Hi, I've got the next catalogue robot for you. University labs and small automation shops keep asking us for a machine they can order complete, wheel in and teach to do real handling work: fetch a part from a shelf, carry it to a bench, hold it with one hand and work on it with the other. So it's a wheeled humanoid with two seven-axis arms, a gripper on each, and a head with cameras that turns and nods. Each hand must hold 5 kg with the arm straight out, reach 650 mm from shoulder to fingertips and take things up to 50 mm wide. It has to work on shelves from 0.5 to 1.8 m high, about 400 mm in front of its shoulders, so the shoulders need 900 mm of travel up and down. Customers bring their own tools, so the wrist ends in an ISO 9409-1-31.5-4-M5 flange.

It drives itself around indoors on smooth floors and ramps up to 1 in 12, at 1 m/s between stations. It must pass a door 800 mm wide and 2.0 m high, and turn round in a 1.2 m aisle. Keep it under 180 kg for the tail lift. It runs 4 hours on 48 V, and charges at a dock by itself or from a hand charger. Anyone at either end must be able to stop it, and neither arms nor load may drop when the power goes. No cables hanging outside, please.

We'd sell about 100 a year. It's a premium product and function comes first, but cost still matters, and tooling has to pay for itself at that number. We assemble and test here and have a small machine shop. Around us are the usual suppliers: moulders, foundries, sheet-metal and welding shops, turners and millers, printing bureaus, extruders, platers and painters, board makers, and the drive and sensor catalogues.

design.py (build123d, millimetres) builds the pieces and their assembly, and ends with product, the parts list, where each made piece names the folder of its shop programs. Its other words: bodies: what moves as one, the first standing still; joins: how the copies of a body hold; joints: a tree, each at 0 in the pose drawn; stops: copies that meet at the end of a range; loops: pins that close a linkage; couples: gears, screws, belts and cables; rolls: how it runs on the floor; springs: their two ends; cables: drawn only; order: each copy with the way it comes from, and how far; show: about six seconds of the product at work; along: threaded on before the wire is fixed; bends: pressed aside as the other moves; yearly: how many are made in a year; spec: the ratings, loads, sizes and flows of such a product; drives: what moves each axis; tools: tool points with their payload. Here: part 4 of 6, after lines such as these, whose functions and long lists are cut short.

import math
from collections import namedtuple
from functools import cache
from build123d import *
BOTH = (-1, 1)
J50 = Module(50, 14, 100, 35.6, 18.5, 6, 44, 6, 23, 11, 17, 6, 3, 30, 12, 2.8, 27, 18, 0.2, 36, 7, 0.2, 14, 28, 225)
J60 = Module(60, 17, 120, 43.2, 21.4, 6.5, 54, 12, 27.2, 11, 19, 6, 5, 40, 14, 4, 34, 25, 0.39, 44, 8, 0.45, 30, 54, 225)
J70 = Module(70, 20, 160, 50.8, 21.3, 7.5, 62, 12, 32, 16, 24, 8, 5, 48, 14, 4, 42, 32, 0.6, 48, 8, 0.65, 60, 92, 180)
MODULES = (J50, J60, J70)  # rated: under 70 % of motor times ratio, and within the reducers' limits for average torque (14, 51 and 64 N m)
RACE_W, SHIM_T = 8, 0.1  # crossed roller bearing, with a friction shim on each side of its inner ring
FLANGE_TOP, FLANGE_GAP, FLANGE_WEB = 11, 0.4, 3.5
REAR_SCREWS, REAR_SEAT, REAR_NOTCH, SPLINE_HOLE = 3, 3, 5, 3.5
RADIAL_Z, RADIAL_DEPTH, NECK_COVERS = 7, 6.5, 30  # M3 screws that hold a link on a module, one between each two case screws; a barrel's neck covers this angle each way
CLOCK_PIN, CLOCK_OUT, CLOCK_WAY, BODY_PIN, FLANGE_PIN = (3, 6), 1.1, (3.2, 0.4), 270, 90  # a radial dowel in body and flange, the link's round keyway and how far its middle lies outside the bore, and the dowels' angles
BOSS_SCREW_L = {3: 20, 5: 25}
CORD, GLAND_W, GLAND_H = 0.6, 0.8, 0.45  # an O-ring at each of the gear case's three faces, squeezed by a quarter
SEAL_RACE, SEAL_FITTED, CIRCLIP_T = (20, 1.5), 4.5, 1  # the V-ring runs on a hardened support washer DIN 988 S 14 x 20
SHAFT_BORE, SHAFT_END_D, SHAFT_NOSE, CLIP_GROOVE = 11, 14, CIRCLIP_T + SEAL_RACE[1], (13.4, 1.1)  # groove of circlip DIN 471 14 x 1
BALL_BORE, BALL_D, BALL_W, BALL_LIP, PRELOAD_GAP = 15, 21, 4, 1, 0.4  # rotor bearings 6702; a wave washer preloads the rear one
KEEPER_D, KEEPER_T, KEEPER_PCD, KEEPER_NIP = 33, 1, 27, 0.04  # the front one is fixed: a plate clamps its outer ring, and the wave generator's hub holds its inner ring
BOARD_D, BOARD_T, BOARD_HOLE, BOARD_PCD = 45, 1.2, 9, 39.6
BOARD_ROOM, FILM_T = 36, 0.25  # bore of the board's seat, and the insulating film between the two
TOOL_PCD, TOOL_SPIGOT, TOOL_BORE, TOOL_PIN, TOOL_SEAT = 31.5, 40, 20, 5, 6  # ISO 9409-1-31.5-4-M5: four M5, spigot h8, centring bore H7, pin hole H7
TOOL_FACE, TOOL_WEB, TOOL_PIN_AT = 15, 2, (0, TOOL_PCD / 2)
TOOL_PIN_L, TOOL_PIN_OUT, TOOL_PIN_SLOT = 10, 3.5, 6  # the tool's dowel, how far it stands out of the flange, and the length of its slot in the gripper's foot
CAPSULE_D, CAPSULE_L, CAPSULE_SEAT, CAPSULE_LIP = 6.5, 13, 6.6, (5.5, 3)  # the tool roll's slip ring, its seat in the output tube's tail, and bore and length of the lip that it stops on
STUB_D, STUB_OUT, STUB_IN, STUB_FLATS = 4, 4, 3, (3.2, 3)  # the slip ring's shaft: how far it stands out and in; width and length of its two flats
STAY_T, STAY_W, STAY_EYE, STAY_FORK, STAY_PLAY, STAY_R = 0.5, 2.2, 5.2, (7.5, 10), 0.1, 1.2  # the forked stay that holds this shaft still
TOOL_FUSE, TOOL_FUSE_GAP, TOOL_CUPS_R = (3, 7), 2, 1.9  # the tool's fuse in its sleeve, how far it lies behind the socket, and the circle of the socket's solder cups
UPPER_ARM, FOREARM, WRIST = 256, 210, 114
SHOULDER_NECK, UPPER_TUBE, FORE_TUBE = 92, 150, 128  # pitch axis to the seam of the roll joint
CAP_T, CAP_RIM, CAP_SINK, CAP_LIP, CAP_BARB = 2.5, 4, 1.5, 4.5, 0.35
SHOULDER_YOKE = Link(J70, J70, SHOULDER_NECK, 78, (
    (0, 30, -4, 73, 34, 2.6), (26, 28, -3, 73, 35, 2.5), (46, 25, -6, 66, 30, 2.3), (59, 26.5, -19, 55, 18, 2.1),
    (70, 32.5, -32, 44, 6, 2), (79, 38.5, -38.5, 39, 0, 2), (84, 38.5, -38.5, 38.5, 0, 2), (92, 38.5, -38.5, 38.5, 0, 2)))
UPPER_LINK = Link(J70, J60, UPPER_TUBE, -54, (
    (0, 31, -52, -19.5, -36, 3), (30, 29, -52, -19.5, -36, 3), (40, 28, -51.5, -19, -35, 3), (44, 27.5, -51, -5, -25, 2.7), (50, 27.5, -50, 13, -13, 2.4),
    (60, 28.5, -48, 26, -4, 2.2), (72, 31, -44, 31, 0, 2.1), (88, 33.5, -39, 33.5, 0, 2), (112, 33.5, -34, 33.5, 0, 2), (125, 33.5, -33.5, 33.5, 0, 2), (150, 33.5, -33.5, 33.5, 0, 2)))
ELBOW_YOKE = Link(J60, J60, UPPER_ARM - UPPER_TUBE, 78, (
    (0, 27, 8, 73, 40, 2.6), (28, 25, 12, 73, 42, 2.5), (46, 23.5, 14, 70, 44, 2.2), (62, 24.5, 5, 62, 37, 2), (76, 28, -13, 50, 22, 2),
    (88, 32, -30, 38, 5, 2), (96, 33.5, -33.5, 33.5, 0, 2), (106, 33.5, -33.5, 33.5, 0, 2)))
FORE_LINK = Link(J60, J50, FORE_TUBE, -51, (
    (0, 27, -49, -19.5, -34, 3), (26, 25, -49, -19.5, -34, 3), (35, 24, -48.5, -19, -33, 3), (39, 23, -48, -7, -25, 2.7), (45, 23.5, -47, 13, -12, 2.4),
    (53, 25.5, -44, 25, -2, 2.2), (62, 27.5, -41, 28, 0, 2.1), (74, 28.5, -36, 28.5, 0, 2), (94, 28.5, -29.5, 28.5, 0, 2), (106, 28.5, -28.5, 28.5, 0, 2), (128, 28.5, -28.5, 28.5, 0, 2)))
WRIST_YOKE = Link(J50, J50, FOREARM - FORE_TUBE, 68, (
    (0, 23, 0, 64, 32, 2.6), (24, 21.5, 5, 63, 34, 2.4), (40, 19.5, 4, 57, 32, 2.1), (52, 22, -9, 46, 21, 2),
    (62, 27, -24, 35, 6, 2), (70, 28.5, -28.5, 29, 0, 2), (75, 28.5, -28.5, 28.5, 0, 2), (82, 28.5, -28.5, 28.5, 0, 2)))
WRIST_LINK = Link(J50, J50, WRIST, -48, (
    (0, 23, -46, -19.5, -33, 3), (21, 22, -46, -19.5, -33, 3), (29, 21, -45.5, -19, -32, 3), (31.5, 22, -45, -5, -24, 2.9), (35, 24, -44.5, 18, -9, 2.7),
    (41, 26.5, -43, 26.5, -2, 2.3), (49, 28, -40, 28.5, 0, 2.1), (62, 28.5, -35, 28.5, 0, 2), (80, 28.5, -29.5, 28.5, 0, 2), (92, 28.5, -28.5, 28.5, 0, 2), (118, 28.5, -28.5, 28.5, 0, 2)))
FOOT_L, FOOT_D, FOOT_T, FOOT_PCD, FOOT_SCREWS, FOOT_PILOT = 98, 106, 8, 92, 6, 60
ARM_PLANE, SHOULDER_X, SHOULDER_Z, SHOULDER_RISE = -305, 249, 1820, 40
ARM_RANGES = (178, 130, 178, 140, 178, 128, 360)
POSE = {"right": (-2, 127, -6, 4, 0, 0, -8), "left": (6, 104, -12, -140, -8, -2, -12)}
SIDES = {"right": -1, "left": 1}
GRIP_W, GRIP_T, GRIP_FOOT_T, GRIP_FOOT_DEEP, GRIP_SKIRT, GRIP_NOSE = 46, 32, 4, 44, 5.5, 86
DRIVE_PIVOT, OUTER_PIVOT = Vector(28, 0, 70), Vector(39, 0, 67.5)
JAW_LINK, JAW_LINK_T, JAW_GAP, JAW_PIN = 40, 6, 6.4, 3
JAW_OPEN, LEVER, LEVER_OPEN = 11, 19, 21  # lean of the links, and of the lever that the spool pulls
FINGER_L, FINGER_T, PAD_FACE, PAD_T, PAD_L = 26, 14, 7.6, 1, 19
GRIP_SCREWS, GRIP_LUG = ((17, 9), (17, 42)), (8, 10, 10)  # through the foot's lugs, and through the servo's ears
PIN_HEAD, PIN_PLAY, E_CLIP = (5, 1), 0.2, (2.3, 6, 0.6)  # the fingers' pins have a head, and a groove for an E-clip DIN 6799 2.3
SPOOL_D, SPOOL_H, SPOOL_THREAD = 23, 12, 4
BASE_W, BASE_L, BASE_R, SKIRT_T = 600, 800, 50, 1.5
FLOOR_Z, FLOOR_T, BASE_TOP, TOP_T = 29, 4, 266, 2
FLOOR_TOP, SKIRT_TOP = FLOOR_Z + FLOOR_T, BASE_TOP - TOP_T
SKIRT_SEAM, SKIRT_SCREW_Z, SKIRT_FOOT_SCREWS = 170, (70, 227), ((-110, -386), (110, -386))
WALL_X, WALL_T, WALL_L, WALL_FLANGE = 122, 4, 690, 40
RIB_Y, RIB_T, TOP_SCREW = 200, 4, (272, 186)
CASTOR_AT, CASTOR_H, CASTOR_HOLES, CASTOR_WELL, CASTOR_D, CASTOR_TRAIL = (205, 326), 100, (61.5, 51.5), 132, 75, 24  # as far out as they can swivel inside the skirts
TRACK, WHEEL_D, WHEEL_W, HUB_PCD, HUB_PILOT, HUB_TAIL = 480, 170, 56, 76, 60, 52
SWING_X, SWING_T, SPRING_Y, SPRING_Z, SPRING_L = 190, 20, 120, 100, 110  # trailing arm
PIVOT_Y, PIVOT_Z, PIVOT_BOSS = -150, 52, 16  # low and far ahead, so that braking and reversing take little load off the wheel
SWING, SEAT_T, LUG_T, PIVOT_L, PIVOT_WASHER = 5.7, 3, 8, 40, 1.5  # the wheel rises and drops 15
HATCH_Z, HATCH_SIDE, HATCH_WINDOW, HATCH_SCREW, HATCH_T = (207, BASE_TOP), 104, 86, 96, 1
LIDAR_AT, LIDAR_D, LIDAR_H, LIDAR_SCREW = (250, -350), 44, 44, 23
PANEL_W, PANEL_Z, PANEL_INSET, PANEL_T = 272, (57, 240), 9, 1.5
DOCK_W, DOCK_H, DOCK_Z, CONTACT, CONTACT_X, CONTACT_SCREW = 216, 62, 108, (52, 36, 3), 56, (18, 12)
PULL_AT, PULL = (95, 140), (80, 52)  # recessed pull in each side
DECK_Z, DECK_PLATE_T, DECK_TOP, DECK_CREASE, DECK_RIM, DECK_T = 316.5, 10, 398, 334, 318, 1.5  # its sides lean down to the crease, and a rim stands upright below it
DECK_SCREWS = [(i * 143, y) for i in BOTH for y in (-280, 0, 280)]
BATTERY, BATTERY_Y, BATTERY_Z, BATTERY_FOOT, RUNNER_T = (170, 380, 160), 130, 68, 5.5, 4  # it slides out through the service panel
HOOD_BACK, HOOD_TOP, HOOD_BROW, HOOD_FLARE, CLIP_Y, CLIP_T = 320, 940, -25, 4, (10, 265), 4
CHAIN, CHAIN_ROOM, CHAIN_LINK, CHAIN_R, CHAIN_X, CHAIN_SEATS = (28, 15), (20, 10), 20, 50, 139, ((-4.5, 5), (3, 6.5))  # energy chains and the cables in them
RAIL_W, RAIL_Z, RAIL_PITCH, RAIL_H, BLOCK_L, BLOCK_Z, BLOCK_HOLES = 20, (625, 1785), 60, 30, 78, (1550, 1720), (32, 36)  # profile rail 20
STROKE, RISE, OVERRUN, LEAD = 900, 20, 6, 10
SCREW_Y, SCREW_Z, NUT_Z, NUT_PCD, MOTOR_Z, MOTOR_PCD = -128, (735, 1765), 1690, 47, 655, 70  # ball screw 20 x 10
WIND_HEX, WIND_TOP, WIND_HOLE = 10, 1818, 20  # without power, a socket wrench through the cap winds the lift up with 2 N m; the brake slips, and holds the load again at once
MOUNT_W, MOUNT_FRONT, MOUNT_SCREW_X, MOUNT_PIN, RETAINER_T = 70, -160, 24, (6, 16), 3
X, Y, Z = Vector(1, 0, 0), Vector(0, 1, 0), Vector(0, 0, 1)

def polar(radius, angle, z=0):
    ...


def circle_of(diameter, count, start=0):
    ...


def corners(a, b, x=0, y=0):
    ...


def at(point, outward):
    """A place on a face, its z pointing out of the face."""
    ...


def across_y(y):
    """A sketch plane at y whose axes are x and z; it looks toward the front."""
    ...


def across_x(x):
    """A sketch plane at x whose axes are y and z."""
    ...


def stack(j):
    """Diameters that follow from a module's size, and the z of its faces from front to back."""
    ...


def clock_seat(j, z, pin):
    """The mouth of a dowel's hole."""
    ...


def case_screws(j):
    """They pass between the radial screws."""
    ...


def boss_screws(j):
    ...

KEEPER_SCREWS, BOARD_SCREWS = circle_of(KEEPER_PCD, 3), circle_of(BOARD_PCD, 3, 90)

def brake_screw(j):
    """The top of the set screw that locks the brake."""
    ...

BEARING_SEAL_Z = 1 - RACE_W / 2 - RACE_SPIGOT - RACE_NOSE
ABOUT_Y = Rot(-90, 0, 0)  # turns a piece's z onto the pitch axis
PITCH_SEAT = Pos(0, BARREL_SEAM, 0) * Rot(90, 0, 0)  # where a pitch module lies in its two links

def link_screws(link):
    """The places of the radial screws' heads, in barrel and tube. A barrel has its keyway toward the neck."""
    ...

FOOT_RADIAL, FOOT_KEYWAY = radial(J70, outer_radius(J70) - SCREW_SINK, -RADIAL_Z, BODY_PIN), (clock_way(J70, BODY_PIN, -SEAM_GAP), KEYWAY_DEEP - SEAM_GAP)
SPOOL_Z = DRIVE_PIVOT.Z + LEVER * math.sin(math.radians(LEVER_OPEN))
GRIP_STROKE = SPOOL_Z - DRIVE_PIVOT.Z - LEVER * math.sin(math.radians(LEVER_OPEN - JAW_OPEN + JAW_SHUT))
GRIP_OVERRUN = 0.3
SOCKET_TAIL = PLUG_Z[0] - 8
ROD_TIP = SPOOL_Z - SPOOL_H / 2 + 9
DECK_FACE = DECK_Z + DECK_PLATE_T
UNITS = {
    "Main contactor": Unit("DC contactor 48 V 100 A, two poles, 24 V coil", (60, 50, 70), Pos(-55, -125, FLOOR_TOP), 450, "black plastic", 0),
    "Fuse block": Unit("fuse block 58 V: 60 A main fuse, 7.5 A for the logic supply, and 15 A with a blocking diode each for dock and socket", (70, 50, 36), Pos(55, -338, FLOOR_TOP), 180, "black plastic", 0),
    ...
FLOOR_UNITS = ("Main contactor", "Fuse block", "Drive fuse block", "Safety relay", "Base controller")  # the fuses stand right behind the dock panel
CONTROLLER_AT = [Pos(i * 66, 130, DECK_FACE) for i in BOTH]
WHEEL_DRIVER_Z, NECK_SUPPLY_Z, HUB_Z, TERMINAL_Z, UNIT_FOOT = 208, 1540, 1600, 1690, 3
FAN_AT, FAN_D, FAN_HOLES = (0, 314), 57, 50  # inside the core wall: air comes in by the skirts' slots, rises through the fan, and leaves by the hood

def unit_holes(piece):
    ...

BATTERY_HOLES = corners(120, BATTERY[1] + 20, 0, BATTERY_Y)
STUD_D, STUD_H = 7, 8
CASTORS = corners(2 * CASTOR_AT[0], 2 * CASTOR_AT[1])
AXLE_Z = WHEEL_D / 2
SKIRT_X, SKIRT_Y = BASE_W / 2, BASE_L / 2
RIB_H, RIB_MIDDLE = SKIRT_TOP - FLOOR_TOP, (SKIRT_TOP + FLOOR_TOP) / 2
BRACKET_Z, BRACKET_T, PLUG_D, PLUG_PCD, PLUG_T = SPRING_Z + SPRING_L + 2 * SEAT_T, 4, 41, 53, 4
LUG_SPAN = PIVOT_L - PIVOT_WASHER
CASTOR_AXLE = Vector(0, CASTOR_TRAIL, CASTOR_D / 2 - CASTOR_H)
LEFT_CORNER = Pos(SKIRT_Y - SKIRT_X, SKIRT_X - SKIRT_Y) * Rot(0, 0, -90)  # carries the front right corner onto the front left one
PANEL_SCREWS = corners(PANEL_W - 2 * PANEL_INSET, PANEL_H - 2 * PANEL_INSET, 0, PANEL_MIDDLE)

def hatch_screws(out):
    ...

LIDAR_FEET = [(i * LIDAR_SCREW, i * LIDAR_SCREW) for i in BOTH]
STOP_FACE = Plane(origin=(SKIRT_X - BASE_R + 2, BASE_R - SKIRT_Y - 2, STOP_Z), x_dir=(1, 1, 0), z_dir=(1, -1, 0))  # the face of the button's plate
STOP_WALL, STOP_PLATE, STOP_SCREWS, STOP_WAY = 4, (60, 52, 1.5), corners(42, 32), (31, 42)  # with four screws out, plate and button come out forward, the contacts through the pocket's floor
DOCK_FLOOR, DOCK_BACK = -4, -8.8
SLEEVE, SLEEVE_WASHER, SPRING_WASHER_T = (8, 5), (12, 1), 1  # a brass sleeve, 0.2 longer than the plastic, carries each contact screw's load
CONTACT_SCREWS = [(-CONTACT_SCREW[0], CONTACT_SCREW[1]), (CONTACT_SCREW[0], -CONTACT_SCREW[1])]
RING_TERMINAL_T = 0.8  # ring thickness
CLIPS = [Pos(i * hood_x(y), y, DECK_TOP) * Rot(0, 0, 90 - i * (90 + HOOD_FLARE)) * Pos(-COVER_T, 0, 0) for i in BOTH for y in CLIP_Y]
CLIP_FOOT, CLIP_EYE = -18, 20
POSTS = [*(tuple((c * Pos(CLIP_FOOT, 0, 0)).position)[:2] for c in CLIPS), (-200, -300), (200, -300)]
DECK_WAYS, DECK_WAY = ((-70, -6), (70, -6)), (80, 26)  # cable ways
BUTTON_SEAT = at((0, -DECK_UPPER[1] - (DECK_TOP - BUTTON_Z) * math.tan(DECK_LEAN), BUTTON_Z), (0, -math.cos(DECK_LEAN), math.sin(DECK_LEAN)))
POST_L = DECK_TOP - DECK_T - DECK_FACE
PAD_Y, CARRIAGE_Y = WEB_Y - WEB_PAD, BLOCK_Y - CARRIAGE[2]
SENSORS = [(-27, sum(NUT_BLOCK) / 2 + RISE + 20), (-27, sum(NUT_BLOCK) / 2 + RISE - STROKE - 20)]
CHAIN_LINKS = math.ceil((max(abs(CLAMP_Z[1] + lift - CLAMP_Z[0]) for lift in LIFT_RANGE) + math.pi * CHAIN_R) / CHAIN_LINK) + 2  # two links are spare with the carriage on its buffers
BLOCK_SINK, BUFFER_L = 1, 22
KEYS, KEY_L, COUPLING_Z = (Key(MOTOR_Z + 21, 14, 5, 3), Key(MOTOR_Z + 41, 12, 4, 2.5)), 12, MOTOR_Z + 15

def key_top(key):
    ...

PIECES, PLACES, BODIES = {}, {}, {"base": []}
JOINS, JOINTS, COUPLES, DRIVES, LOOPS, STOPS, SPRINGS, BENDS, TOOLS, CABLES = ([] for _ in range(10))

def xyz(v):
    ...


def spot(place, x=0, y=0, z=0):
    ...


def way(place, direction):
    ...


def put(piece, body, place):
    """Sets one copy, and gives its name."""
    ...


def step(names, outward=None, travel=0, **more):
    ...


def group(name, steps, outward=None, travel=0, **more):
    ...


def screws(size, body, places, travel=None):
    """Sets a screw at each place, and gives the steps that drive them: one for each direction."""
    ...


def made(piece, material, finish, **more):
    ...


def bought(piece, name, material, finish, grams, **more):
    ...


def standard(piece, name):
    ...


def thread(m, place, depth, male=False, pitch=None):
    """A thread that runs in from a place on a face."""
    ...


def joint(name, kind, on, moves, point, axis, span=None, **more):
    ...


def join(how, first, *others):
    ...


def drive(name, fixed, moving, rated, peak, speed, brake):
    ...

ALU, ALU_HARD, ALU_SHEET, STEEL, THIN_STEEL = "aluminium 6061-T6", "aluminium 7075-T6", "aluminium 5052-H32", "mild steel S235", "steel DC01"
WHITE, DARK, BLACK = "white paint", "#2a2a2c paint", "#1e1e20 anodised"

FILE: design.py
# ---------------------------------------------------------------- joint modules
for j, (spline_g, cup_g, wave_g, stator_g, rotor_g, race_g, brake_g, tilt_nm) in zip(MODULES, ((47, 18, 28, 56, 24, 55, 32, 50), (78, 30, 46, 110, 42, 69, 58, 95), (129, 50, 71, 155, 58, 95, 70, 140))):
    reducer = f"strain wave reducer, high-torque cup component set {j.gear} with hollow wave generator, its hub bored {SHAFT_END_D} H7 to order, {j.ratio} to 1"
    motor = f"frameless torque motor {stack(j).stator_d} x {j.stack}, bore {j.rotor_bore}, 36 V, {j.motor_nm} N m"
    race = f"flanged crossed roller bearing {j.boss_bore} x {j.d} x {RACE_W}, sealed, static moment {tilt_nm} N m, made to order for the reducer"
    brake = f"spring-applied friction brake {j.brake_nm} N m, 24 V, 2 W holding, hexagon hub of bore {SHAFT_END_D}, {j.brake_d} x {j.brake_w}, to order"
    for piece in ("Output flange", "Gear housing", "Output tube"):
        made(f"{piece} {j.d}", ALU_HARD, "aluminium")
    for piece in ("Motor housing", "Brake housing", "Board seat"):
        made(f"{piece} {j.d}", ALU, "aluminium")
    made(f"Rotor shaft {j.d}", ALU_HARD, "aluminium")
    made(f"Joint cap {j.d}", "acetal (POM)", "black plastic")
    made(f"Joint band {j.d}", "silicone", "black rubber")
    bought(f"Circular spline {j.d}", reducer, "cast iron", "grey steel", spline_g)
    bought(f"Flexspline {j.d}", reducer, "alloy steel", "bright steel", cup_g)
    bought(f"Wave generator {j.d}", reducer, "bearing steel", "bright steel", wave_g)
    bought(f"Stator {j.d}", motor, "electrical steel", "copper", stator_g)
    bought(f"Rotor {j.d}", motor, "steel", "nickel", rotor_g)
    bought(f"Output bearing outer ring {j.d}", race, "bearing steel", "ground steel", race_g)
    bought(f"Output bearing inner ring {j.d}", race, "bearing steel", "ground steel", 0.044 * j.race_d ** 2)
    bought(f"Brake body {j.d}", brake, "steel", "blackened steel", brake_g)
    bought(f"Brake disc {j.d}", brake, "steel", "grey steel", brake_g / 9)
    bought(f"Brake hub {j.d}", brake, "steel", "bright steel", 0.5 * j.brake_w)
    standard(f"Spline O-ring {j.d}", f"ORING {stack(j).pilot}x{CORD}")
    standard(f"Bearing O-ring {j.d}", f"ORING {stack(j).pilot - 2 * GLAND_H:g}x{CORD}")
    bought(f"Friction shim {j.d}", f"diamond-coated friction shim {j.boss_bore} x {j.boss_d} x {SHIM_T}", "steel", "grey steel", 0.006 * j.d)
made("Tool flange", ALU_HARD, "aluminium")
made("Tool output tube", ALU_HARD, "aluminium")
made("Slip ring stay", "G10 laminate", "#c9cf9a plastic")
SLIP_RING = f"capsule slip ring {CAPSULE_D} x {CAPSULE_L}, four circuits of 1.5 A, 48 V, gold on gold, shaft {STUB_D} with two flats, with leads of 0.14 mm2"
bought("Slip ring case", SLIP_RING, "aluminium", "aluminium", 1.2)
bought("Slip ring shaft", SLIP_RING, "brass", "brass", 0.6)
bought("Tool fuse", "axial subminiature fuse 1 A time-lag, 125 V, in a heat-shrink sleeve", "ceramic", "black plastic", 0.3)
made("Joint board", "FR4", "green")
made("Board insulator", "PET", "white plastic")
made("Rotor bearing retainer", "stainless steel 304", "stainless steel")
bought("Rotor bearing outer ring", "ball bearing 6702-2RS, 15 x 21 x 4", "bearing steel", "bright steel", 2)
bought("Rotor bearing inner ring", "ball bearing 6702-2RS, 15 x 21 x 4", "bearing steel", "bright steel", 2)
bought("Motor encoder ring", "nonius magnetic encoder ring 34, 32 and 31 pole pairs, on a steel carrier, bore 14", "steel", "dark grey", 14)
bought("Output encoder ring", "magnetic encoder ring 19, bore 9.5, two poles, off-axis, absolute", "steel", "dark grey", 2)
bought("Grease seal", "V-ring seal for a 10 shaft, lip 16, NBR", "rubber NBR", "black rubber", 1)
bought("Seal race", f"support washer DIN 988 S {SHAFT_END_D} x {SEAL_RACE[0]} x {SEAL_RACE[1]}, hardened and ground", "spring steel", "ground steel", 1.9)
bought("Cable bush", "rubber cable bush, bore 6, for a 7.5 hole", "rubber", "black rubber", 1)
bought("Shaft circlip", "shaft circlip DIN 471 14 x 1, groove 13.4 x 1.1", "spring steel", "blackened steel", 0.65, flexible=True)
bought("Preload washer", "wave washer 18.6 x 20.8 x 0.15, for a bearing of 21", "spring steel", "blackened steel", 0.1, flexible=True)
standard("Brake set screw", "ISO4026 M3x4")
standard("Clocking pin", "ISO2338 %dx%d" % CLOCK_PIN)
BOARDS = []  # body, place and module of each joint board


TOOL_FUSE_Z = TOOL_FACE + SOCKET_TAIL - TOOL_FUSE_GAP - TOOL_FUSE[1]


def slip_ring(case, output, seat, turned_seat, quill):
    """Its case is bonded into the output tube with a medium retaining compound, and turns with the tool; its shaft stands still with the board."""
    a, tail = way(seat, Z), Pos(0, 0, stack(J50).rings)
    capsule, stub = put("Slip ring case", output, turned_seat * tail), put("Slip ring shaft", case, seat * tail)
    join("glue", quill, capsule)
    return [step([capsule, stub], -a, CAPSULE_L + 3), step(put("Tool fuse", output, turned_seat * Pos(TOOL_CUPS_R, 0, TOOL_FUSE_Z)), a, 28)]


def module(j, name, case, output, seat, turned_seat, span, tool=False):
    """One joint: its body rides with case at seat, its flange with output at turned_seat. Gives the steps that build it."""
    s, a, spin, size = stack(j), way(seat, Z), name + " rotor", f" {j.d}"
    back = lambda place, points, z: [place * at((x, y, z), (0, 0, -1)) for x, y in points]
    motor_case, coil, brake_case, spline, gear_case, race = (put(p + size, case, seat) for p in ("Motor housing", "Stator", "Brake housing", "Circular spline", "Gear housing", "Output bearing outer ring"))
    shaft, magnets, wave = (put(p + size, spin, seat) for p in ("Rotor shaft", "Rotor", "Wave generator"))
    quill = put("Tool output tube" if tool else "Output tube" + size, output, turned_seat)
    cup, inner = (put(p + size, output, turned_seat) for p in ("Flexspline", "Output bearing inner ring"))
    flange = put("Tool flange" if tool else "Output flange" + size, output, turned_seat)
    front, rear = ([put("Rotor bearing outer ring", case, seat * Pos(0, 0, z)), put("Rotor bearing inner ring", spin, seat * Pos(0, 0, z))] for z in (s.ball, s.brake + BALL_LIP + PRELOAD_GAP))
    keeper = put("Rotor bearing retainer", case, seat * Pos(0, 0, s.ball + BALL_W))
    brake = [put("Brake body" + size, case, seat * Pos(0, 0, s.brake)), put("Brake disc" + size, spin, seat * Pos(0, 0, s.brake))]
    hub, board_seats = put("Brake hub" + size, spin, seat * Pos(0, 0, s.brake)), [put("Board seat" + size, case, seat)] if j.brake_d > BOARD_ROOM else []
    o_rings = [put(piece + size, case, seat * Pos(0, 0, z)) for piece, z in (("Spline O-ring", s.spline_back - GLAND_H / 2), ("Spline O-ring", s.spline + GLAND_H / 2), ("Bearing O-ring", BEARING_SEAL_Z))]
    seal_race, film = put("Seal race", spin, seat * Pos(0, 0, s.spline - 0.3 + CIRCLIP_T)), put("Board insulator", case, seat * Pos(0, 0, s.board))
    motor_ring = put("Motor encoder ring", spin, seat * Pos(0, 0, s.brake_back))
    output_ring = put("Output encoder ring", output, turned_seat * Pos(0, 0, s.rings))
    seal = put("Grease seal", output, turned_seat * Pos(0, 0, s.spline - 0.3 + SHAFT_NOSE))
    shims = [put("Friction shim" + size, output, turned_seat * Pos(0, 0, z)) for z in (-RACE_W / 2, RACE_W / 2 - SHIM_T)]
    clip, washer = put("Shaft circlip", spin, seat * Pos(0, 0, s.spline - 0.3)), put("Preload washer", case, seat * Pos(0, 0, s.brake + BALL_LIP))
    bush = put("Tool socket", output, turned_seat * Pos(0, 0, TOOL_FACE)) if tool else put("Cable bush", output, turned_seat * Pos(0, 0, RACE_W / 2 + FLANGE_WEB - 0.5))
    BOARDS.append((case, seat * Pos(0, 0, s.board) * Rot(180, 0, 0), j))
    board = put("Joint board", *BOARDS[-1][:2])
    JOINS.extend([a_, b_, "press"] for a_, b_ in ((coil, motor_case), (front[0], motor_case), (brake[0], brake_case), (magnets, shaft), (front[1], shaft), (rear[1], shaft),
                                                 (hub, shaft), (wave, shaft), (seal, quill), (bush, quill)))  # stator and rotor are bonded too, and the V-ring grips by its stretch
    join("press", brake_case, *board_seats), join("glue", shaft, motor_ring, seal_race), join("glue", quill, output_ring)
    dowels = []
    for piece, body, mouth in ((gear_case, case, seat * clock_seat(j, -RADIAL_Z, BODY_PIN)), (flange, output, turned_seat * clock_seat(j, RADIAL_Z, FLANGE_PIN)))[:2 - tool]:
        pin = put("Clocking pin", body, mouth * Pos(0, 0, CLOCK_OUT - CLOCK_PIN[1]))
        join("press", piece, pin), dowels.append(step(pin, way(mouth, Z), CLOCK_PIN[1]))
    stays = [put("Slip ring stay", case, BOARDS[-1][1] * Pos(0, 0, BOARD_T))] if tool else []
    first, *others = back(seat, BOARD_SCREWS, s.board - BOARD_T)
    joint(name, "hinge", case, output, seat.position, a, span)
    joint(spin, "hinge", case, spin, seat.position, a)
    COUPLES.append({"follows": spin, "drive": name, "ratio": -j.ratio, "between": [wave, cup], "unit": True})
    drive(name, coil, magnets, j.rated, j.peak, j.speed, True)  # each range is the axis's own, and the controller keeps the arm off the body
    return [
        # Stator and brake are shrunk into their bare housings at 140 C. Bearings, seals, magnets and thread locker follow when these are cold.
        step(motor_case), step(coil, -a, 30), step(front, a, 10), step(keeper, a, 6), *screws("ISO7380 M2.5x5", case, [seat * Pos(x, y, s.ball + BALL_W + KEEPER_T) for x, y in KEEPER_SCREWS]),
        *group(name + " shaft", [step(shaft), step(magnets, -a, 35), step(rear, -a, 20)], -a, 45),
        *group(name + " end", [step(brake_case), step(brake, -a, 16), *(step(ring, -a, 8) for ring in board_seats),
                               step(put("Brake set screw", case, seat * brake_screw(j)), -way(seat, X), 8), step(washer, a, 10)], -a, 20),
        *screws("ISO4762 M2.5x8", case, back(seat, circle_of(s.rear_pcd, REAR_SCREWS, 30), s.case_end - REAR_SEAT), 24),
        step(hub, -a, 16), step(motor_ring, -a, 10), step(wave, a, 14), step(clip, a, 6), step(seal_race, a, 6),
        *group(name + " spline", [step(spline), step(o_rings[0], -a, 5), step(o_rings[1], a, 5)], a, 14),
        *group(name + " tube", [step(quill), step(seal, -a, 65)], a, 65),
        step(cup, a, 45), step(gear_case, a, 40), step(shims[0], a, 16), *group(name + " bearing", [step([race, inner]), step(o_rings[2], -a, 5)], a, 22),
        *screws("ISO4762 M3x35" if j is J50 else "ISO4762 M3x40", case, [seat * Pos(x, y) for x, y in case_screws(j)]),
        step(shims[1], a, 8), step(flange, a, 8),
        *screws(f"ISO4762 M{j.boss_m}x{BOSS_SCREW_L[j.boss_m]}", output, [turned_seat * Pos(x, y, RACE_W / 2 + (TOOL_WEB if tool else FLANGE_WEB)) for x, y in boss_screws(j)]),
        *dowels, *(slip_ring(case, output, seat, turned_seat, quill) if tool else []), step(bush, a, 14), step(output_ring, -a, 8), step(film, -a, 6), step(board, -a, 6),
        *(step(stay, -a, 6) for stay in stays), *screws("ISO4762 M2x5", case, [first * Pos(0, 0, STAY_T * tool), *others])]


# ---------------------------------------------------------------- grippers
for piece in ("Gripper foot", "Gripper half", "Outer link", "Finger"):
    made(piece, ALU, BLACK)
made("Drive link", ALU_HARD, BLACK)
made("Finger pad", "rubber NBR", "black rubber")
made("Gripper spool", "brass C360", "brass")
PUSHER = "linear servo, stroke 15, 400 N, self-locking screw, force control, CAN with 120 ohm terminator, 36 V 15 W, with a keyed four-pole M8 plug in its foot"
bought("Linear servo case", PUSHER, "aluminium", "aluminium", 90)
bought("Linear servo rod", PUSHER, "stainless steel", "bright steel", 7, threads=[thread(SPOOL_THREAD, Pos(0, 0, ROD_TIP), 9, True)])
standard("Pivot pin", "ISO2338 3x20")
standard("Tool pin", f"ISO2338 {TOOL_PIN}x{TOOL_PIN_L}")
bought("Finger pin", f"headed hinge pin {JAW_PIN} x {FINGER_T} with a groove for an E-clip, hardened", "steel C45", "blackened steel", 1)
standard("Finger pin clip", f"DIN6799 {E_CLIP[0]}")
bought("Tool socket", "keyed four-pole M8 socket, 60 V 4 A, moulded push-in body for a 7.5 hole, with four solder cups", "TPU", "black plastic", 2)


def gripper(side, hand, flange):
    """The servo pulls the spool, the spool swings two levers, and each finger rides on a parallelogram."""
    name, slider, out, across = f"{side} gripper", f"{side} spool", way(flange, Z), way(flange, Y)
    lower, upper = (put("Gripper half", hand, flange * Rot(0, 0, turn)) for turn in (0, 180))
    case, rod, spool = put("Linear servo case", hand, flange), put("Linear servo rod", slider, flange), put("Gripper spool", slider, flange * Pos(0, 0, SPOOL_Z))
    joint(name, "slide", hand, slider, spot(flange, z=SPOOL_Z), -out, (-GRIP_OVERRUN, round(GRIP_STROKE, 2)))
    drive(name, case, rod, 400, 450, 8, False)  # each finger presses with 90 N or more: at a friction of 0.6 the pads hold 5 kg twice over
    posts, fingers, pads = [], [], []
    for which, jaw in (("first", flange), ("second", flange * Rot(0, 0, 180))):
        inner, outer, finger = (f"{side} {which} {body}" for body in ("drive link", "outer link", "finger"))
        lean = [jaw * Pos(p) * Rot(0, JAW_OPEN, 0) for p in (DRIVE_PIVOT, OUTER_PIVOT)]
        knuckle, axis = lean[0] * Pos(0, 0, JAW_LINK) * Rot(0, -JAW_OPEN, 0), way(jaw, Y)
        posts += [put("Pivot pin", hand, p * ABOUT_Y * Pos(0, 0, -10)) for p in lean]
        links, tip = [put("Drive link", inner, lean[0]), put("Outer link", outer, lean[1])], put("Finger", finger, knuckle)
        heads = [Plane(spot(p, z=JAW_LINK) - across * FINGER_T / 2, x_dir=out, z_dir=across).location for p in lean]
        pins, clips = [put("Finger pin", finger, p) for p in heads], [put("Finger pin clip", finger, p * Pos(0, 0, FINGER_T + PIN_PLAY)) for p in heads]
        pads.append(put("Finger pad", finger, knuckle * Pos(PAD_T - PAD_FACE, 0, FINGER_L - PAD_L / 2) * Rot(0, -90, 0)))
        join("glue", tip, pads[-1])
        JOINS.extend([clip, pin, "snap"] for clip, pin in zip(clips, pins))
        joint(inner, "hinge", hand, inner, lean[0].position, axis)
        joint(outer, "hinge", hand, outer, lean[1].position, axis)
        joint(finger, "hinge", inner, finger, knuckle.position, axis)
        lever = polar(LEVER, 180 - LEVER_OPEN)
        LOOPS.append({"between": [outer, finger], "at": xyz(spot(lean[1], z=JAW_LINK)), "axis": xyz(axis)})
        LOOPS.append({"type": "slot", "between": [slider, inner], "at": xyz(spot(jaw * Pos(DRIVE_PIVOT), lever.X, 0, lever.Y)), "axis": xyz(axis), "along": xyz(way(jaw, X))})
        fingers += group(finger, [step(tip), step(pads[-1], -way(jaw, X), 5), step(links, -way(lean[0], Z), 14), step(pins, -across, 18), step(clips, -out, 6)], across, 20)
    join("press", lower, *posts)
    STOPS.extend([{"joint": name, "at": round(GRIP_STROKE, 2), "between": pads}, {"joint": name, "at": -GRIP_OVERRUN, "between": [spool, lower]}])
    TOOLS.append({"on": lower, "at": xyz(spot(flange, z=DRIVE_PIVOT.Z + JAW_LINK + FINGER_L - PAD_L / 2)), "payload_kg": 5})  # between the pads
    half_screws = lambda x, z: screws("ISO4762 M4x25", hand, [flange * at((i * x, i * (4.5 - GRIP_T / 2), z), Y * -i) for i in BOTH])
    foot, pin = put("Gripper foot", hand, flange), put("Tool pin", hand, flange * Pos(*TOOL_PIN_AT, TOOL_PIN_OUT - TOOL_PIN_L))
    join("press", next(copy for copy in BODIES[hand] if copy.startswith("Tool flange")), pin)
    # No lead crosses the flange. The foot's lugs guide the gripper for 4 mm before its plug meets the wrist's socket; with two screws out it pulls off, and bares the foot's four.
    return [step(pin, out, TOOL_PIN_L), step(foot, out, 10), *screws("ISO10642 M5x14", hand, [flange * Pos(x, y, GRIP_FOOT_T) for x, y in circle_of(TOOL_PCD, 4, 45)]),
            *group(name, [step(lower), step(posts, across, 12), *group(name + " servo", [step([case, rod]), step(spool, out, 10)], across, 16), *fingers,
                          step(upper, across, 14), *half_screws(*GRIP_SCREWS[1])], out, 14), *half_screws(*GRIP_SCREWS[0])]


# ---------------------------------------------------------------- arms
LINKS = {"Shoulder yoke": SHOULDER_YOKE, "Upper arm": UPPER_LINK, "Elbow yoke": ELBOW_YOKE, "Forearm": FORE_LINK, "Wrist yoke": WRIST_YOKE, "Wrist": WRIST_LINK}
AXES = ("shoulder roll", "shoulder pitch", "upper arm roll", "elbow", "forearm roll", "wrist pitch", "tool roll")
for piece in LINKS:
    made(piece, "aluminium A356", "#ececf0 paint")
made("Arm foot", ALU, "#ececf0 paint")

def arm_frames(side):
    """The frame of the arm's foot, then one after each axis; all lie on the pitch axes but the last, which lies on the wrist's seam."""
    sign = SIDES[side]
    frames = [Pos(sign * SHOULDER_X, ARM_PLANE, SHOULDER_Z) * Rot(0, sign * (90 - SHOULDER_RISE), 0)]
    for k, (reach, angle) in enumerate(zip((0, 0, UPPER_ARM, 0, FOREARM, 0, WRIST), POSE[side])):
        frames.append(frames[-1] * Pos(0, 0, reach) * (Rot(0, sign * angle, 0) if k % 2 else Rot(0, 0, angle)))
    return frames


def arm(side):
    """Sets one arm on its shoulder block, and gives the steps from the foot to the gripper."""
    frames, sign = arm_frames(side), SIDES[side]
    bodies = ["carriage", *(f"{side} {piece.lower()}" for piece in LINKS), f"{side} hand"]
    foot = frames[0] * Pos(0, 0, -SHOULDER_NECK)
    steps = [step(put("Arm foot", "carriage", foot), way(foot, Z), 10),
             *screws("ISO4762 M6x20", "carriage", [foot * Pos(x, y, FOOT_T - FOOT_L) for x, y in circle_of(FOOT_PCD, FOOT_SCREWS)])]
    holding = [foot * p for p in FOOT_RADIAL]
    for k, (axis, j) in enumerate(zip(AXES, (J70, J70, J60, J60, J50, J50, J50))):
        name, case, output, angle = f"{side} {axis}", bodies[k], bodies[k + 1], POSE[side][k]
        if k % 2:
            seat, turned_seat, angle = frames[k] * PITCH_SEAT, frames[k + 1] * PITCH_SEAT, -sign * angle
        else:
            turned_seat = frames[k + 1] * Pos(0, 0, -(SHOULDER_NECK, ELBOW_YOKE.length, WRIST_YOKE.length, 0)[k // 2])
            seat = turned_seat * Rot(0, 0, -angle)
        a = way(seat, Z)
        steps += group(name, module(j, name, case, output, seat, turned_seat, (-ARM_RANGES[k] - angle, ARM_RANGES[k] - angle), k == 6), a, 90)
        steps += screws("ISO10642 M3x8", case, holding)
        if k % 2 == 0:
            ring = put(f"Joint band {j.d}", case, seat * Pos(0, 0, -RADIAL_Z))
            steps.append(step(ring, a, 25))
        if k == 6:
            return steps + gripper(side, output, turned_seat * Pos(0, 0, TOOL_FACE))
        piece, link = list(LINKS.items())[k]
        place = frames[k + 1] * (Rot(0, 180, 0) if link.end > 0 else Rot(0, 0, 0))
        in_barrel, in_tube = ([place * p for p in ring] for ring in link_screws(link))
        holder, holding = put(piece, output, place), in_barrel if link.end > 0 else in_tube
        steps += [step(holder, a, 16), *screws("ISO10642 M3x8", output, in_tube if link.end > 0 else in_barrel)]
        if link.end > 0:
            steps.append(step(put(f"Joint band {j.d}", output, turned_seat * Pos(0, 0, RADIAL_Z)), in_place="opened"))  # a closed ring, stretched over the joint into its groove
        else:
            cap = put(f"Joint cap {j.d}", output, place * Pos(0, link.end + CAP_SINK, 0) * Rot(90, 0, 0))
            JOINS.append([cap, holder, "snap"])
            steps.append(step(cap, a, 10))


# ---------------------------------------------------------------- base
for piece in ("Chassis floor", "Chassis wall", "Chassis rib", "Castor bridge", "Pivot lug", "Spring bracket", "Battery runner"):
    made(piece, STEEL, "dark grey paint")
for piece in ("End skirt", "Side skirt", "Lidar hatch", "Lidar tray", "Dock panel", "Service panel", "Base top", "Core wall"):
    made(piece, THIN_STEEL, WHITE)
for piece in ("Swing arm", "Spring seat", "Spring cap", "Deck plate"):
    made(piece, ALU, "aluminium")
made("Stop pocket", "PA12", "light grey plastic")
made("Stop plate", THIN_STEEL, "light grey paint")
standard("Pocket insert", "INSERT M3x4")
made("Dock insulator", "PA12", "white plastic")
made("Charge contact", "brass C260", "nickel")
made("Suspension spring", "spring steel", "blackened steel")
made("Deck cover", ALU_SHEET, DARK)
made("Deck rim", ALU_SHEET, DARK)
for piece, u in UNITS.items():
    bought(piece, u.name, "plastic" if "plastic" in u.finish else "aluminium", u.finish, u.grams)
HUB, CASTOR, STOP, POWER = ("geared hub servo motor 170 mm, 48 V 300 W, 20 N m, with 10 N m friction brake and encoder", "swivel castor 75 mm, plate 67 x 77, 75 kg",
                            "emergency stop button 22 mm, head 40, two NC contacts", "lit push button 22 mm, green, latching, 1 NO, lamp 24 V")
bought("Battery", "lithium iron phosphate battery 48 V 30 Ah, 100 A peak, with protection board, thermistor and 63 A isolating breaker", "steel", "dark blue paint", 14500)
bought("Fan", "axial fan 60 x 60 x 25, 12 V 2 W, 38 m3/h", "plastic", "black plastic", 60)
bought("Hub motor", HUB, "steel", "blackened steel", 2600, threads=[thread(6, at((x, y, 0), -Z), 12) for x, y in circle_of(HUB_PCD, 4, 45)])
bought("Drive wheel", HUB, "polyurethane", "dark grey rubber", 1700)
bought("Castor plate", CASTOR, "steel", "zinc steel", 130)
bought("Castor fork", CASTOR, "steel", "zinc steel", 190)
bought("Castor wheel", CASTOR, "polyurethane", "light grey rubber", 110)
bought("Pivot bush", "flanged plain bush 12 x 14 x 9", "plastic", "dark grey plastic", 2)
bought("Pivot screw", f"shoulder screw 12 x {PIVOT_L}, M10, ISO 7379, 12.9", "alloy steel 12.9", "blackened steel", 58, threads=[thread(10, Pos(0, 0, -3), 13, True)])
bought("Pivot washer", f"shim ring DIN 988 12 x 18 x {PIVOT_WASHER}", "steel", "bright steel", 2)
standard("Pivot nut washer", "ISO7089 M10")
made("Battery stud", STEEL, "zinc steel")
bought("Weld nut", "hexagon weld nut DIN 929 M8", "steel", "dark grey paint", 6, threads=[thread(8, Pos(0, 0, 6.5), 6.5)])
bought("Edge guard", f"rubber edge guard for a slot {DECK_WAY[0]} x {DECK_WAY[1]}, wall {DECK_PLATE_T}", "rubber", "black rubber", 5)
standard("Panel nut", "CLINCH M3")
standard("Pivot nut", "ISO7040 M10")
standard("Seat stud", "ROD M6x20")
standard("Contact nut", "ISO4032 M4")
bought("Contact sleeve", f"round spacer M4 x {SLEEVE[1]}, bore 4.3, outside {SLEEVE[0]}, brass", "brass", "nickel", 1.5)
bought("Contact washer", f"large washer ISO7093 M4, {SLEEVE_WASHER[0]} x {SLEEVE_WASHER[1]}, brass", "brass", "nickel", 0.8)
bought("Contact spring washer", f"conical spring washer DIN 6796 M4, 9 x {SPRING_WASHER_T}", "spring steel", "zinc steel", 0.4)
RING_TERMINAL = "crimp ring terminal M4, blue, 1.5-2.5 mm2"
bought("Ring terminal", RING_TERMINAL, "copper, tinned", "tin", 0.74)
bought("Ring terminal sleeve", RING_TERMINAL, "pvc", "blue plastic", 0.09)
bought("Recessed pull", "recessed pull 88 x 60, self-adhesive flange", "ABS", "dark grey plastic", 20)
bought("Corner light", "flexible LED light strip, amber, 24 V 1 W", "silicone", "#ffe619 plastic", 14)
bought("Stop button body", STOP, "plastic", "grey plastic", 20, threads=[thread(22, Pos(), 13, True, 1.5)])
bought("Stop button head", STOP, "plastic", "#e01212 plastic", 16)
bought("Stop button nut", STOP, "plastic", "black plastic", 3, threads=[thread(22, Pos(0, 0, 6), 6, pitch=1.5)])
bought("Stop button contacts", STOP, "plastic", "black plastic", 28)
bought("Charge socket", "charging socket 60 V 20 A with sprung lid, M22", "plastic", "black plastic", 30, threads=[thread(22, Pos(), 20, True, 1)])
bought("Charge socket nut", "panel nut M22 x 1", "brass", "nickel", 7, threads=[thread(22, Pos(0, 0, 4), 4, pitch=1)])
bought("Lidar", "2D lidar, 25 m, Ethernet, 12 V 3 W", "plastic", "black plastic", 190)
bought("Deck post", f"hexagon standoff M5 x {POST_L:g}, male and female", "steel", "zinc steel", 28, threads=[thread(5, Pos(), 8, True), thread(5, Pos(0, 0, POST_L), 12)])
bought("Power button body", POWER, "stainless steel", "dark grey", 30, threads=[thread(22, Pos(), 16, True, 1)])
bought("Power button lens", POWER, "PC", "#35e03a plastic", 3)
bought("Power button nut", POWER, "brass", "nickel", 4, threads=[thread(22, Pos(0, 0, 3), 3, pitch=1)])
TURNS = (Pos(), Rot(0, 0, 180))  # the base's two ends are alike
DRIVER_AT = [turn * across_x(WALL_X).location * Pos(0, WHEEL_DRIVER_Z) for turn in TURNS]
STOP_AT = [turn * LEFT_CORNER * STOP_FACE.location for turn in TURNS]
DOCK_AT = across_y(-SKIRT_Y - PANEL_T).location * Pos(0, DOCK_Z)
LUG_AT = [DOCK_AT * Plane((i * CONTACT_X + CONTACT_SCREW[0], -CONTACT_SCREW[1], DOCK_FLOOR - SLEEVE[1] - SLEEVE_WASHER[1]), x_dir=Y, z_dir=-Z).location for i in BOTH]
TYRES = []


def mount(piece, body="base", place=None, screw_l=8, travel=20):
    """A bought unit on its two screws."""
    place = place or UNITS[piece].place
    return [step(put(piece, body, place), way(place, Z), travel), *screws(f"ISO4762 M4x{screw_l}", body, [place * Pos(x, y, UNIT_FOOT) for x, y in unit_holes(piece)])]


def chassis():
    floor = put("Chassis floor", "base", Pos(0, 0, FLOOR_Z))
    bridges = [put("Castor bridge", "base", Pos(x, y)) for x, y in CASTORS]
    lugs = [put("Pivot lug", "base", Pos(i * SWING_X + k * (LUG_SPAN - LUG_T) / 2, PIVOT_Y)) for i in BOTH for k in BOTH]
    runners = [put("Battery runner", "base", Pos(0, BATTERY_Y) * turn * Pos(BATTERY_HOLES[-1][0], 0)) for turn in TURNS]
    join("weld", floor, *bridges, *lugs, *runners)
    steps = [step(floor), step(bridges + lugs + runners, Z, 10)]
    for turn, sign in zip(TURNS, (1, -1)):
        wall, bracket = put("Chassis wall", "base", turn), put("Spring bracket", "base", Pos(sign * SWING_X, SPRING_Y, BRACKET_Z) * turn)
        ribs = [put("Chassis rib", "base", turn * Pos(0, i * RIB_Y, RIB_MIDDLE) * Rot(90 - 90 * i, 0, 0)) for i in BOTH]
        nuts = [put("Weld nut", "base", Pos(x, y, DECK_Z - WALL_T - 6.5)) for x, y in DECK_SCREWS if x * sign > 0]
        join("weld", floor, wall, *ribs), join("weld", wall, bracket, *ribs, *nuts, *(bridges[2:] if sign > 0 else bridges[:2]))
        steps += [step(wall, Z, 300), step(nuts, -Z, 10), step(bracket, X * sign, 200), step(ribs, X * sign, 180)]
    return steps


def castor(number, x, y):
    place, fork, wheel = Pos(x, y, CASTOR_H), f"castor {number} fork", f"castor {number} wheel"
    parts = [put("Castor plate", "base", place), put("Castor fork", fork, place), put("Castor wheel", wheel, place * Pos(CASTOR_AXLE) * Rot(0, 90, 0))]
    joint(fork, "hinge", "base", fork, place.position, Z)
    joint(wheel, "hinge", fork, wheel, place.position + CASTOR_AXLE, X)
    TYRES.append([wheel, parts[2]])
    return [step(parts, -Z, CASTOR_H), *screws("ISO7380 M8x10", "base", [place * at((a, b, -2.5), -Z) for a, b in corners(*CASTOR_HOLES[::-1])], CASTOR_H)]


def drive_unit(side):
    sign, swing, wheel = SIDES[side], f"{side} swing arm", f"{side} wheel"
    out, x = X * sign, sign * SWING_X
    facing = lambda reach, y, z, k=1: Pos(x + sign * reach, y, z) * Rot(0, 90 * sign * k, 0)
    hub, foot, head = facing(SWING_T / 2, 0, AXLE_Z), Pos(x, SPRING_Y, SPRING_Z), Pos(x, SPRING_Y, BRACKET_Z) * Rot(180, 0, 0)
    beam, motor, tyre = put("Swing arm", swing, Pos(x, 0)), put("Hub motor", swing, hub), put("Drive wheel", wheel, hub)
    bushes = [put("Pivot bush", swing, facing(k * SWING_T / 2, PIVOT_Y, PIVOT_Z, k)) for k in BOTH]
    seat, spring, cap = put("Spring seat", swing, foot), put("Suspension spring", "base", foot * Pos(0, 0, SEAT_T)), put("Spring cap", "base", head)
    join("press", beam, *bushes)
    joint(swing, "hinge", "base", swing, (x, PIVOT_Y, PIVOT_Z), X, (-SWING, SWING))  # below 0 the wheel follows a dip in the floor
    joint(wheel, "hinge", swing, wheel, (sign * TRACK / 2, 0, AXLE_Z), X)
    drive(wheel, motor, tyre, 20, 45, 800, True)
    STOPS.extend([{"joint": swing, "at": SWING, "between": [seat, cap]}, {"joint": swing, "at": -SWING, "between": [beam, "Chassis floor-1"]}])
    SPRINGS.append({"copy": spring, "from": [swing, xyz(spot(foot, z=SEAT_T))], "to": ["base", xyz(spot(head, z=SEAT_T))]})
    TYRES.append([wheel, tyre])
    return [*group(swing, [step(beam), step(bushes[0], -out, 12), step(bushes[1], out, 12), step(put("Seat stud", swing, foot * Pos(0, 0, 10)), Z, 14), step(seat, Z, 14), step([motor, tyre], out, 56),
                           *screws("ISO4762 M6x30", swing, [hub * at((a, b, -SWING_T), -Z) for a, b in circle_of(HUB_PCD, 4, 45)])], path=[[0, 0, 36], [sign * 58, 0, 0], [0, 0, 300]]),
            step(put("Pivot washer", "base", facing(LUG_SPAN / 2, PIVOT_Y, PIVOT_Z)), out, 60), step(put("Pivot screw", "base", facing(-LUG_SPAN / 2, PIVOT_Y, PIVOT_Z)), out, 60),
            *(step(put(piece, "base", facing(-LUG_SPAN / 2 - gap, PIVOT_Y, PIVOT_Z, -1)), path=[xyz(out * -18), [0, 30, 60], xyz(out * 180)]) for piece, gap in (("Pivot nut washer", 0), ("Pivot nut", 2))),
            step(spring, Z, SPRING_L + 12), step(cap, Z, 50), *screws("ISO4762 M4x8", "base", [head * at((a, b, -BRACKET_T - PLUG_T), -Z) for a, b in circle_of(PLUG_PCD, 4, 45)])]


def dock(panel):
    """The charging contacts and the socket, on their insulator. Plate, sleeve, washer and terminal are clamped metal to metal under a spring washer; the plastic is only caught between them."""
    block, plates = put("Dock insulator", "base", DOCK_AT), [DOCK_AT * Pos(i * CONTACT_X, 0, DOCK_FLOOR) for i in BOTH]
    behind = lambda place, depth=DOCK_FLOOR - DOCK_BACK: place * at((0, 0, -depth), -Z)
    studs, socket = [p * Pos(x, y) for p in plates for x, y in CONTACT_SCREWS], DOCK_AT * Pos(0, 0, DOCK_FLOOR)
    join("glue", panel, block)
    lugs = [[put(piece, "base", p) for piece in ("Ring terminal", "Ring terminal sleeve")] for p in LUG_AT]
    depths = [SLEEVE[1] + SLEEVE_WASHER[1] + RING_TERMINAL_T * (k % 2) for k in range(len(studs))]  # the lead is on each plate's lower screw
    layers = [[put("Contact sleeve", "base", behind(p, 0)) for p in studs], [put("Contact washer", "base", behind(p, SLEEVE[1])) for p in studs], *lugs,
              *([put(piece, "base", behind(p, depth + more)) for p, depth in zip(studs, depths)] for piece, more in (("Contact spring washer", 0), ("Contact nut", SPRING_WASHER_T)))]
    return [step(block, -Y, 14), step([put("Charge contact", "base", p) for p in plates], -Y, 10), *screws("ISO7380 M4x16", "base", [p * Pos(0, 0, CONTACT[2]) for p in studs]),
            *(step(layer, Y, 16) for layer in layers), step(put("Charge socket", "base", socket), -Y, 36), step(put("Charge socket nut", "base", behind(socket)), Y, 26)]


def battery():
    """It slides in under the heads of two studs, and two screws hold it behind."""
    return [step(put("Battery", "base", Pos(0, BATTERY_Y, BATTERY_Z)), Y, SKIRT_Y - BATTERY_Y + BATTERY[1] / 2 + 30),
            *screws("ISO4762 M4x10", "base", [Pos(x, y, BATTERY_Z + BATTERY_FOOT) for x, y in BATTERY_HOLES[1::2]])]


def skirt(end):
    """One end of the base with its two lights, stop button and panel."""
    turn, button, name = TURNS[end], STOP_AT[end], ("front", "rear")[end]
    out, aside, press = way(turn, -Y), way(turn, X), way(STOP_AT[end], Z)
    sheet, pocket = put("End skirt", "base", turn), put("Stop pocket", "base", turn * LEFT_CORNER)
    lights = [put("Corner light", "base", turn * corner) for corner in (Pos(), LEFT_CORNER)]
    panel = put(("Dock panel", "Service panel")[end], "base", turn * across_y(-SKIRT_Y).location)
    seats = [*(at((x, -SKIRT_Y, z), -Y) for x, z in PANEL_SCREWS), *hatch_screws(0)]
    nuts = [put("Panel nut", "base", turn * seat * at((0, 0, -SKIRT_T), -Z)) for seat in seats]
    join("glue", sheet, pocket, *lights), join("press", sheet, *nuts)  # the nuts are clinched into the sheet
    knob = [put("Stop button body", "base", button), put("Stop button head", "base", button)]
    inserts = [put("Pocket insert", "base", button * Pos(x, y, -STOP_PLATE[2])) for x, y in STOP_SCREWS]
    join("press", pocket, *inserts)  # melted in by their knurls
    inner = [step(sheet), step(nuts[:6], -out, 5), step(nuts[6:], -aside, 5), step(lights[0], -out - aside, 12), step(lights[1], -press, 12),
             *group(name + " pocket", [step(pocket), step(inserts, press, 60)], -press, 20),
             *group(name + " stop", [step(put("Stop plate", "base", button)), step(knob, press, 30), step(put("Stop button nut", "base", button * at((0, 0, -STOP_PLATE[2]), -Z)), -press, 22),
                                     step(put("Stop button contacts", "base", button), -press, 12)], press, 100),
             *screws("ISO7380 M3x6", "base", [button * Pos(p) for p in STOP_SCREWS])]
    return [*group(name + " skirt", inner, out, 240),
            *screws("ISO7380 M4x6", "base", [*(turn * at((i * SKIRT_X, -SKIRT_SEAM - 15, z), X * i) for i in BOTH for z in SKIRT_SCREW_Z), *(turn * Pos(x, y, FLOOR_TOP + SKIRT_T) for x, y in SKIRT_FOOT_SCREWS)]),
            *([*battery(), step(panel, out, 10)] if end else group("dock", [step(panel), *dock(panel)], out, 36)),
            *screws("ISO7380 M3x6", "base", [turn * at((x, -SKIRT_Y - PANEL_T, z), -Y) for x, z in PANEL_SCREWS])]


def lidar(end):
    """It goes in after the deck, and comes out with nothing else taken off."""
    turn = TURNS[end]
    place = turn * Pos(*LIDAR_AT, BASE_TOP)
    hatch, shelf, feet = put("Lidar hatch", "base", turn), put("Lidar tray", "base", turn * Pos(0, 0, SKIRT_TOP)), [place * Pos(p) for p in LIDAR_FEET]
    nuts = [put("Panel nut", "base", p * at((0, 0, -TOP_T), -Z)) for p in feet]
    join("weld", hatch, shelf), join("press", shelf, *nuts)
    steps = [step(hatch), step(shelf, Z, 10), step(nuts, -Z, 5), step(put("Lidar", "base", place), Z, 45), *screws("ISO7380 M3x8", "base", [p * Pos(0, 0, 3) for p in feet])]
    return [*group(("front", "rear")[end] + " lidar", steps, way(turn, (X - Y).normalized()), 90), *screws("ISO7380 M3x6", "base", [turn * p for p in hatch_screws(HATCH_T)])]


def side_skirt(turn):
    sheet, pull = put("Side skirt", "base", turn * Pos(SKIRT_X - SKIRT_T / 2, 0)), put("Recessed pull", "base", turn * across_x(SKIRT_X).location * Pos(*PULL_AT))
    join("glue", sheet, pull)
    return [step(sheet, way(turn, X), 10), step(pull, way(turn, X), 20), *screws("ISO7380 M4x6", "base", [turn * at((SKIRT_X, i * (SKIRT_SEAM - 15), z), X) for i in BOTH for z in SKIRT_SCREW_Z])]


def base():
    steps = chassis()
    for number, (x, y) in enumerate(CASTORS, 1):
        steps += castor(number, x, y)
    steps += [*(s for place in DRIVER_AT for s in mount("Wheel driver", place=place, travel=200)), *drive_unit("right"), *drive_unit("left"),
              *(s for piece in FLOOR_UNITS for s in mount(piece)),
              step([put("Battery stud", "base", Pos(x, y, BATTERY_Z)) for x, y in BATTERY_HOLES[::2]], Z, 12),
              *screws("ISO4762 M4x12", "base", [Pos(x, y, BATTERY_Z + STUD_H) for x, y in BATTERY_HOLES[::2]]), *skirt(0), *skirt(1), *side_skirt(TURNS[0]), *side_skirt(TURNS[1])]
    top, walls = put("Base top", "base", Pos(0, 0, SKIRT_TOP)), [put("Core wall", "base", turn * Pos(0, 0, BASE_TOP)) for turn in TURNS]
    join("weld", top, *walls)
    return [*steps, *group("base top", [step(top), step(walls, Z, 10)], Z, 60), *screws("ISO7380 M4x6", "base", [Pos(x, y, BASE_TOP) for x, y in corners(2 * TOP_SCREW[0], 2 * TOP_SCREW[1])])]


def deck():
    plate = [step(put("Deck plate", "base", Pos(0, 0, DECK_Z))), step([put("Edge guard", "base", Pos(x, y, DECK_Z)) for x, y in DECK_WAYS], Z, 16), *mount("Arm supply", screw_l=10)]
    steps = [*group("deck", plate, Z, 60), *screws("ISO4762 M8x22", "base", [Pos(x, y, DECK_FACE) for x, y in DECK_SCREWS]),
             *(s for piece in ("Lift driver", "Logic supply", "Computer", "Ethernet switch", "Brake supply") for s in mount(piece, screw_l=10)),
             *(s for place in CONTROLLER_AT for s in mount("Arm controller", place=place, screw_l=10)),
             step(put("Fan", "base", Pos(*FAN_AT, DECK_FACE)), Z, 10), *screws("ISO4762 M4x35", "base", [Pos(x, y, DECK_FACE + 25) for x, y in corners(FAN_HOLES, FAN_HOLES, *FAN_AT)[::3]]),
             step([put("Deck post", "base", Pos(x, y, DECK_FACE)) for x, y in POSTS], Z, 12)]
    press = way(BUTTON_SEAT, Z)
    cover, rims = put("Deck cover", "base", Pos()), [put("Deck rim", "base", turn * Pos(0, 0, DECK_RIM)) for turn in TURNS]
    join("weld", cover, *rims)
    return [*steps, *group("deck cover", [step(cover), step(rims, -Z, 5), step([put("Power button body", "base", BUTTON_SEAT), put("Power button lens", "base", BUTTON_SEAT)], press, 34),
                                          step(put("Power button nut", "base", BUTTON_SEAT * at((0, 0, -DECK_T), -Z)), -press, 32)], Z, 90),
            step([put("Hood clip", "base", clip) for clip in CLIPS], Z, 10), *screws("ISO7380 M5x12", "base", [clip * Pos(CLIP_FOOT, 0, CLIP_T) for clip in CLIPS])]


# ---------------------------------------------------------------- column and lift
made("Column spine", "aluminium 6063-T6", "aluminium")
made("Column trim", "aluminium 6063-T6", WHITE)
for piece in ("Column foot", "Motor mount", "Floating bearing block", "Nut block", "Carriage plate"):
    made(piece, ALU, "aluminium")
made("Carriage blade", ALU, BLACK)
for piece in ("Bearing retainer", "Hood clip"):
    made(piece, STEEL, "zinc steel")
for piece in ("Column front cover", "Column rear cover", "Hood back", "Hood side"):
    made(piece, ALU_SHEET, WHITE)
made("Column cap", "PA12", WHITE)
for piece in ("Harness clamp", "Spine clamp"):
    made(piece, "PA12", "white plastic")
BALL_SCREW, LIFT_MOTOR = f"ball screw 20 x {LEAD} with flanged nut, ends machined", "servo motor 60 mm, 48 V 400 W, 1.27 N m, with 1.5 N m brake and absolute encoder"
bought("Profile rail", f"profile rail 20, {RAIL_Z[1] - RAIL_Z[0]} long", "bearing steel", "ground steel", 2570)
bought("Rail block", "ball runner block for profile rail 20, 17.8 kN, with side grease nipple", "bearing steel", "ground steel", 300, threads=[thread(5, at((x, -RAIL_H, z), -Y), 6) for x, z in corners(*BLOCK_HOLES)])
bought("End buffer", f"rubber buffer bush 20 x {BUFFER_L} on a steel sleeve, bore 8.4", "rubber", "black rubber", 14)
bought("Limit sensor", "inductive sensor 24 V, factor 1, 4 mm, flat", "plastic", "yellow plastic", 12)
bought("Ball screw", BALL_SCREW, "alloy steel", "bright steel", 2430, threads=[thread(15, Pos(0, 0, SCREW_Z[0] - 18), 10, True, 1)])
bought("Ball nut", BALL_SCREW, "alloy steel", "ground steel", 380)
for ring in ("outer", "inner"):
    bought(f"Screw bearing {ring} ring", "ball bearing 6002-2RS, 15 x 32 x 9", "bearing steel", "bright steel", 15)
    bought(f"Thrust bearing {ring} ring", "angular contact ball bearing 7002, 15 x 32 x 9, sealed", "bearing steel", "bright steel", 15)
bought("Screw lock nut", "self-locking bearing nut M15 x 1", "steel", "blackened steel", 14, threads=[thread(15, Pos(), 8, pitch=1)])
bought("Lift coupling", "disc coupling 32 x 32, bores 12 and 14 with keyways", "aluminium", "aluminium", 55, threads=[thread(5, at((0, -16, key.z - COUPLING_Z), -Y), 15.7 - key_top(key)) for key in KEYS])
for piece, key in zip(("Motor key", "Screw key"), KEYS):
    bought(piece, f"parallel key DIN6885 A {key.width} x {key.width} x {KEY_L}", "steel C45", "bright steel", 0.086 * key.width ** 2)
bought("Screw circlip", "shaft circlip DIN 471 15 x 1, groove 14.3 x 1.1", "spring steel", "blackened steel", 0.72, flexible=True)
standard("Mount pin", "ISO2338 %dx%d" % MOUNT_PIN)
bought("Chain bracket", f"end bracket of an energy chain, inside {CHAIN_ROOM[0]} x {CHAIN_ROOM[1]}, bend radius {CHAIN_R}, with {CHAIN_LINKS} links of {CHAIN_LINK} to each pair", "PA6", "black plastic", 8)
standard("Coupling set screw", "ISO4026 M5x6")
bought("Lift motor", LIFT_MOTOR, "aluminium", "black paint", 1600)
bought("Lift motor shaft", LIFT_MOTOR, "steel", "bright steel", 80)
bought("Slot brush", "double strip brush 34 wide, nylon bristles, self-adhesive", "PA6", "black rubber", 60, flexible=True)  # its bristles are drawn as one thin sheet
RELEASE = "momentary push button 22 mm, recessed, 1 NO, 24 V"
bought("Release button", RELEASE, "plastic", "black plastic", 18, threads=[thread(22, Pos(), 16, True, 1)])
bought("Release button nut", RELEASE, "brass", "nickel", 4, threads=[thread(22, Pos(0, 0, 3), 3, pitch=1)])
bought("Winding plug", f"rubber blanking plug for a {WIND_HOLE} hole", "rubber", "white rubber", 2)
standard("Clinch nut", "CLINCH M4")
standard("Foot washer", "ISO7089 M8")
SENSOR_AT = [across_y(PAD_Y).location * Pos(x, z) for x, z in SENSORS]
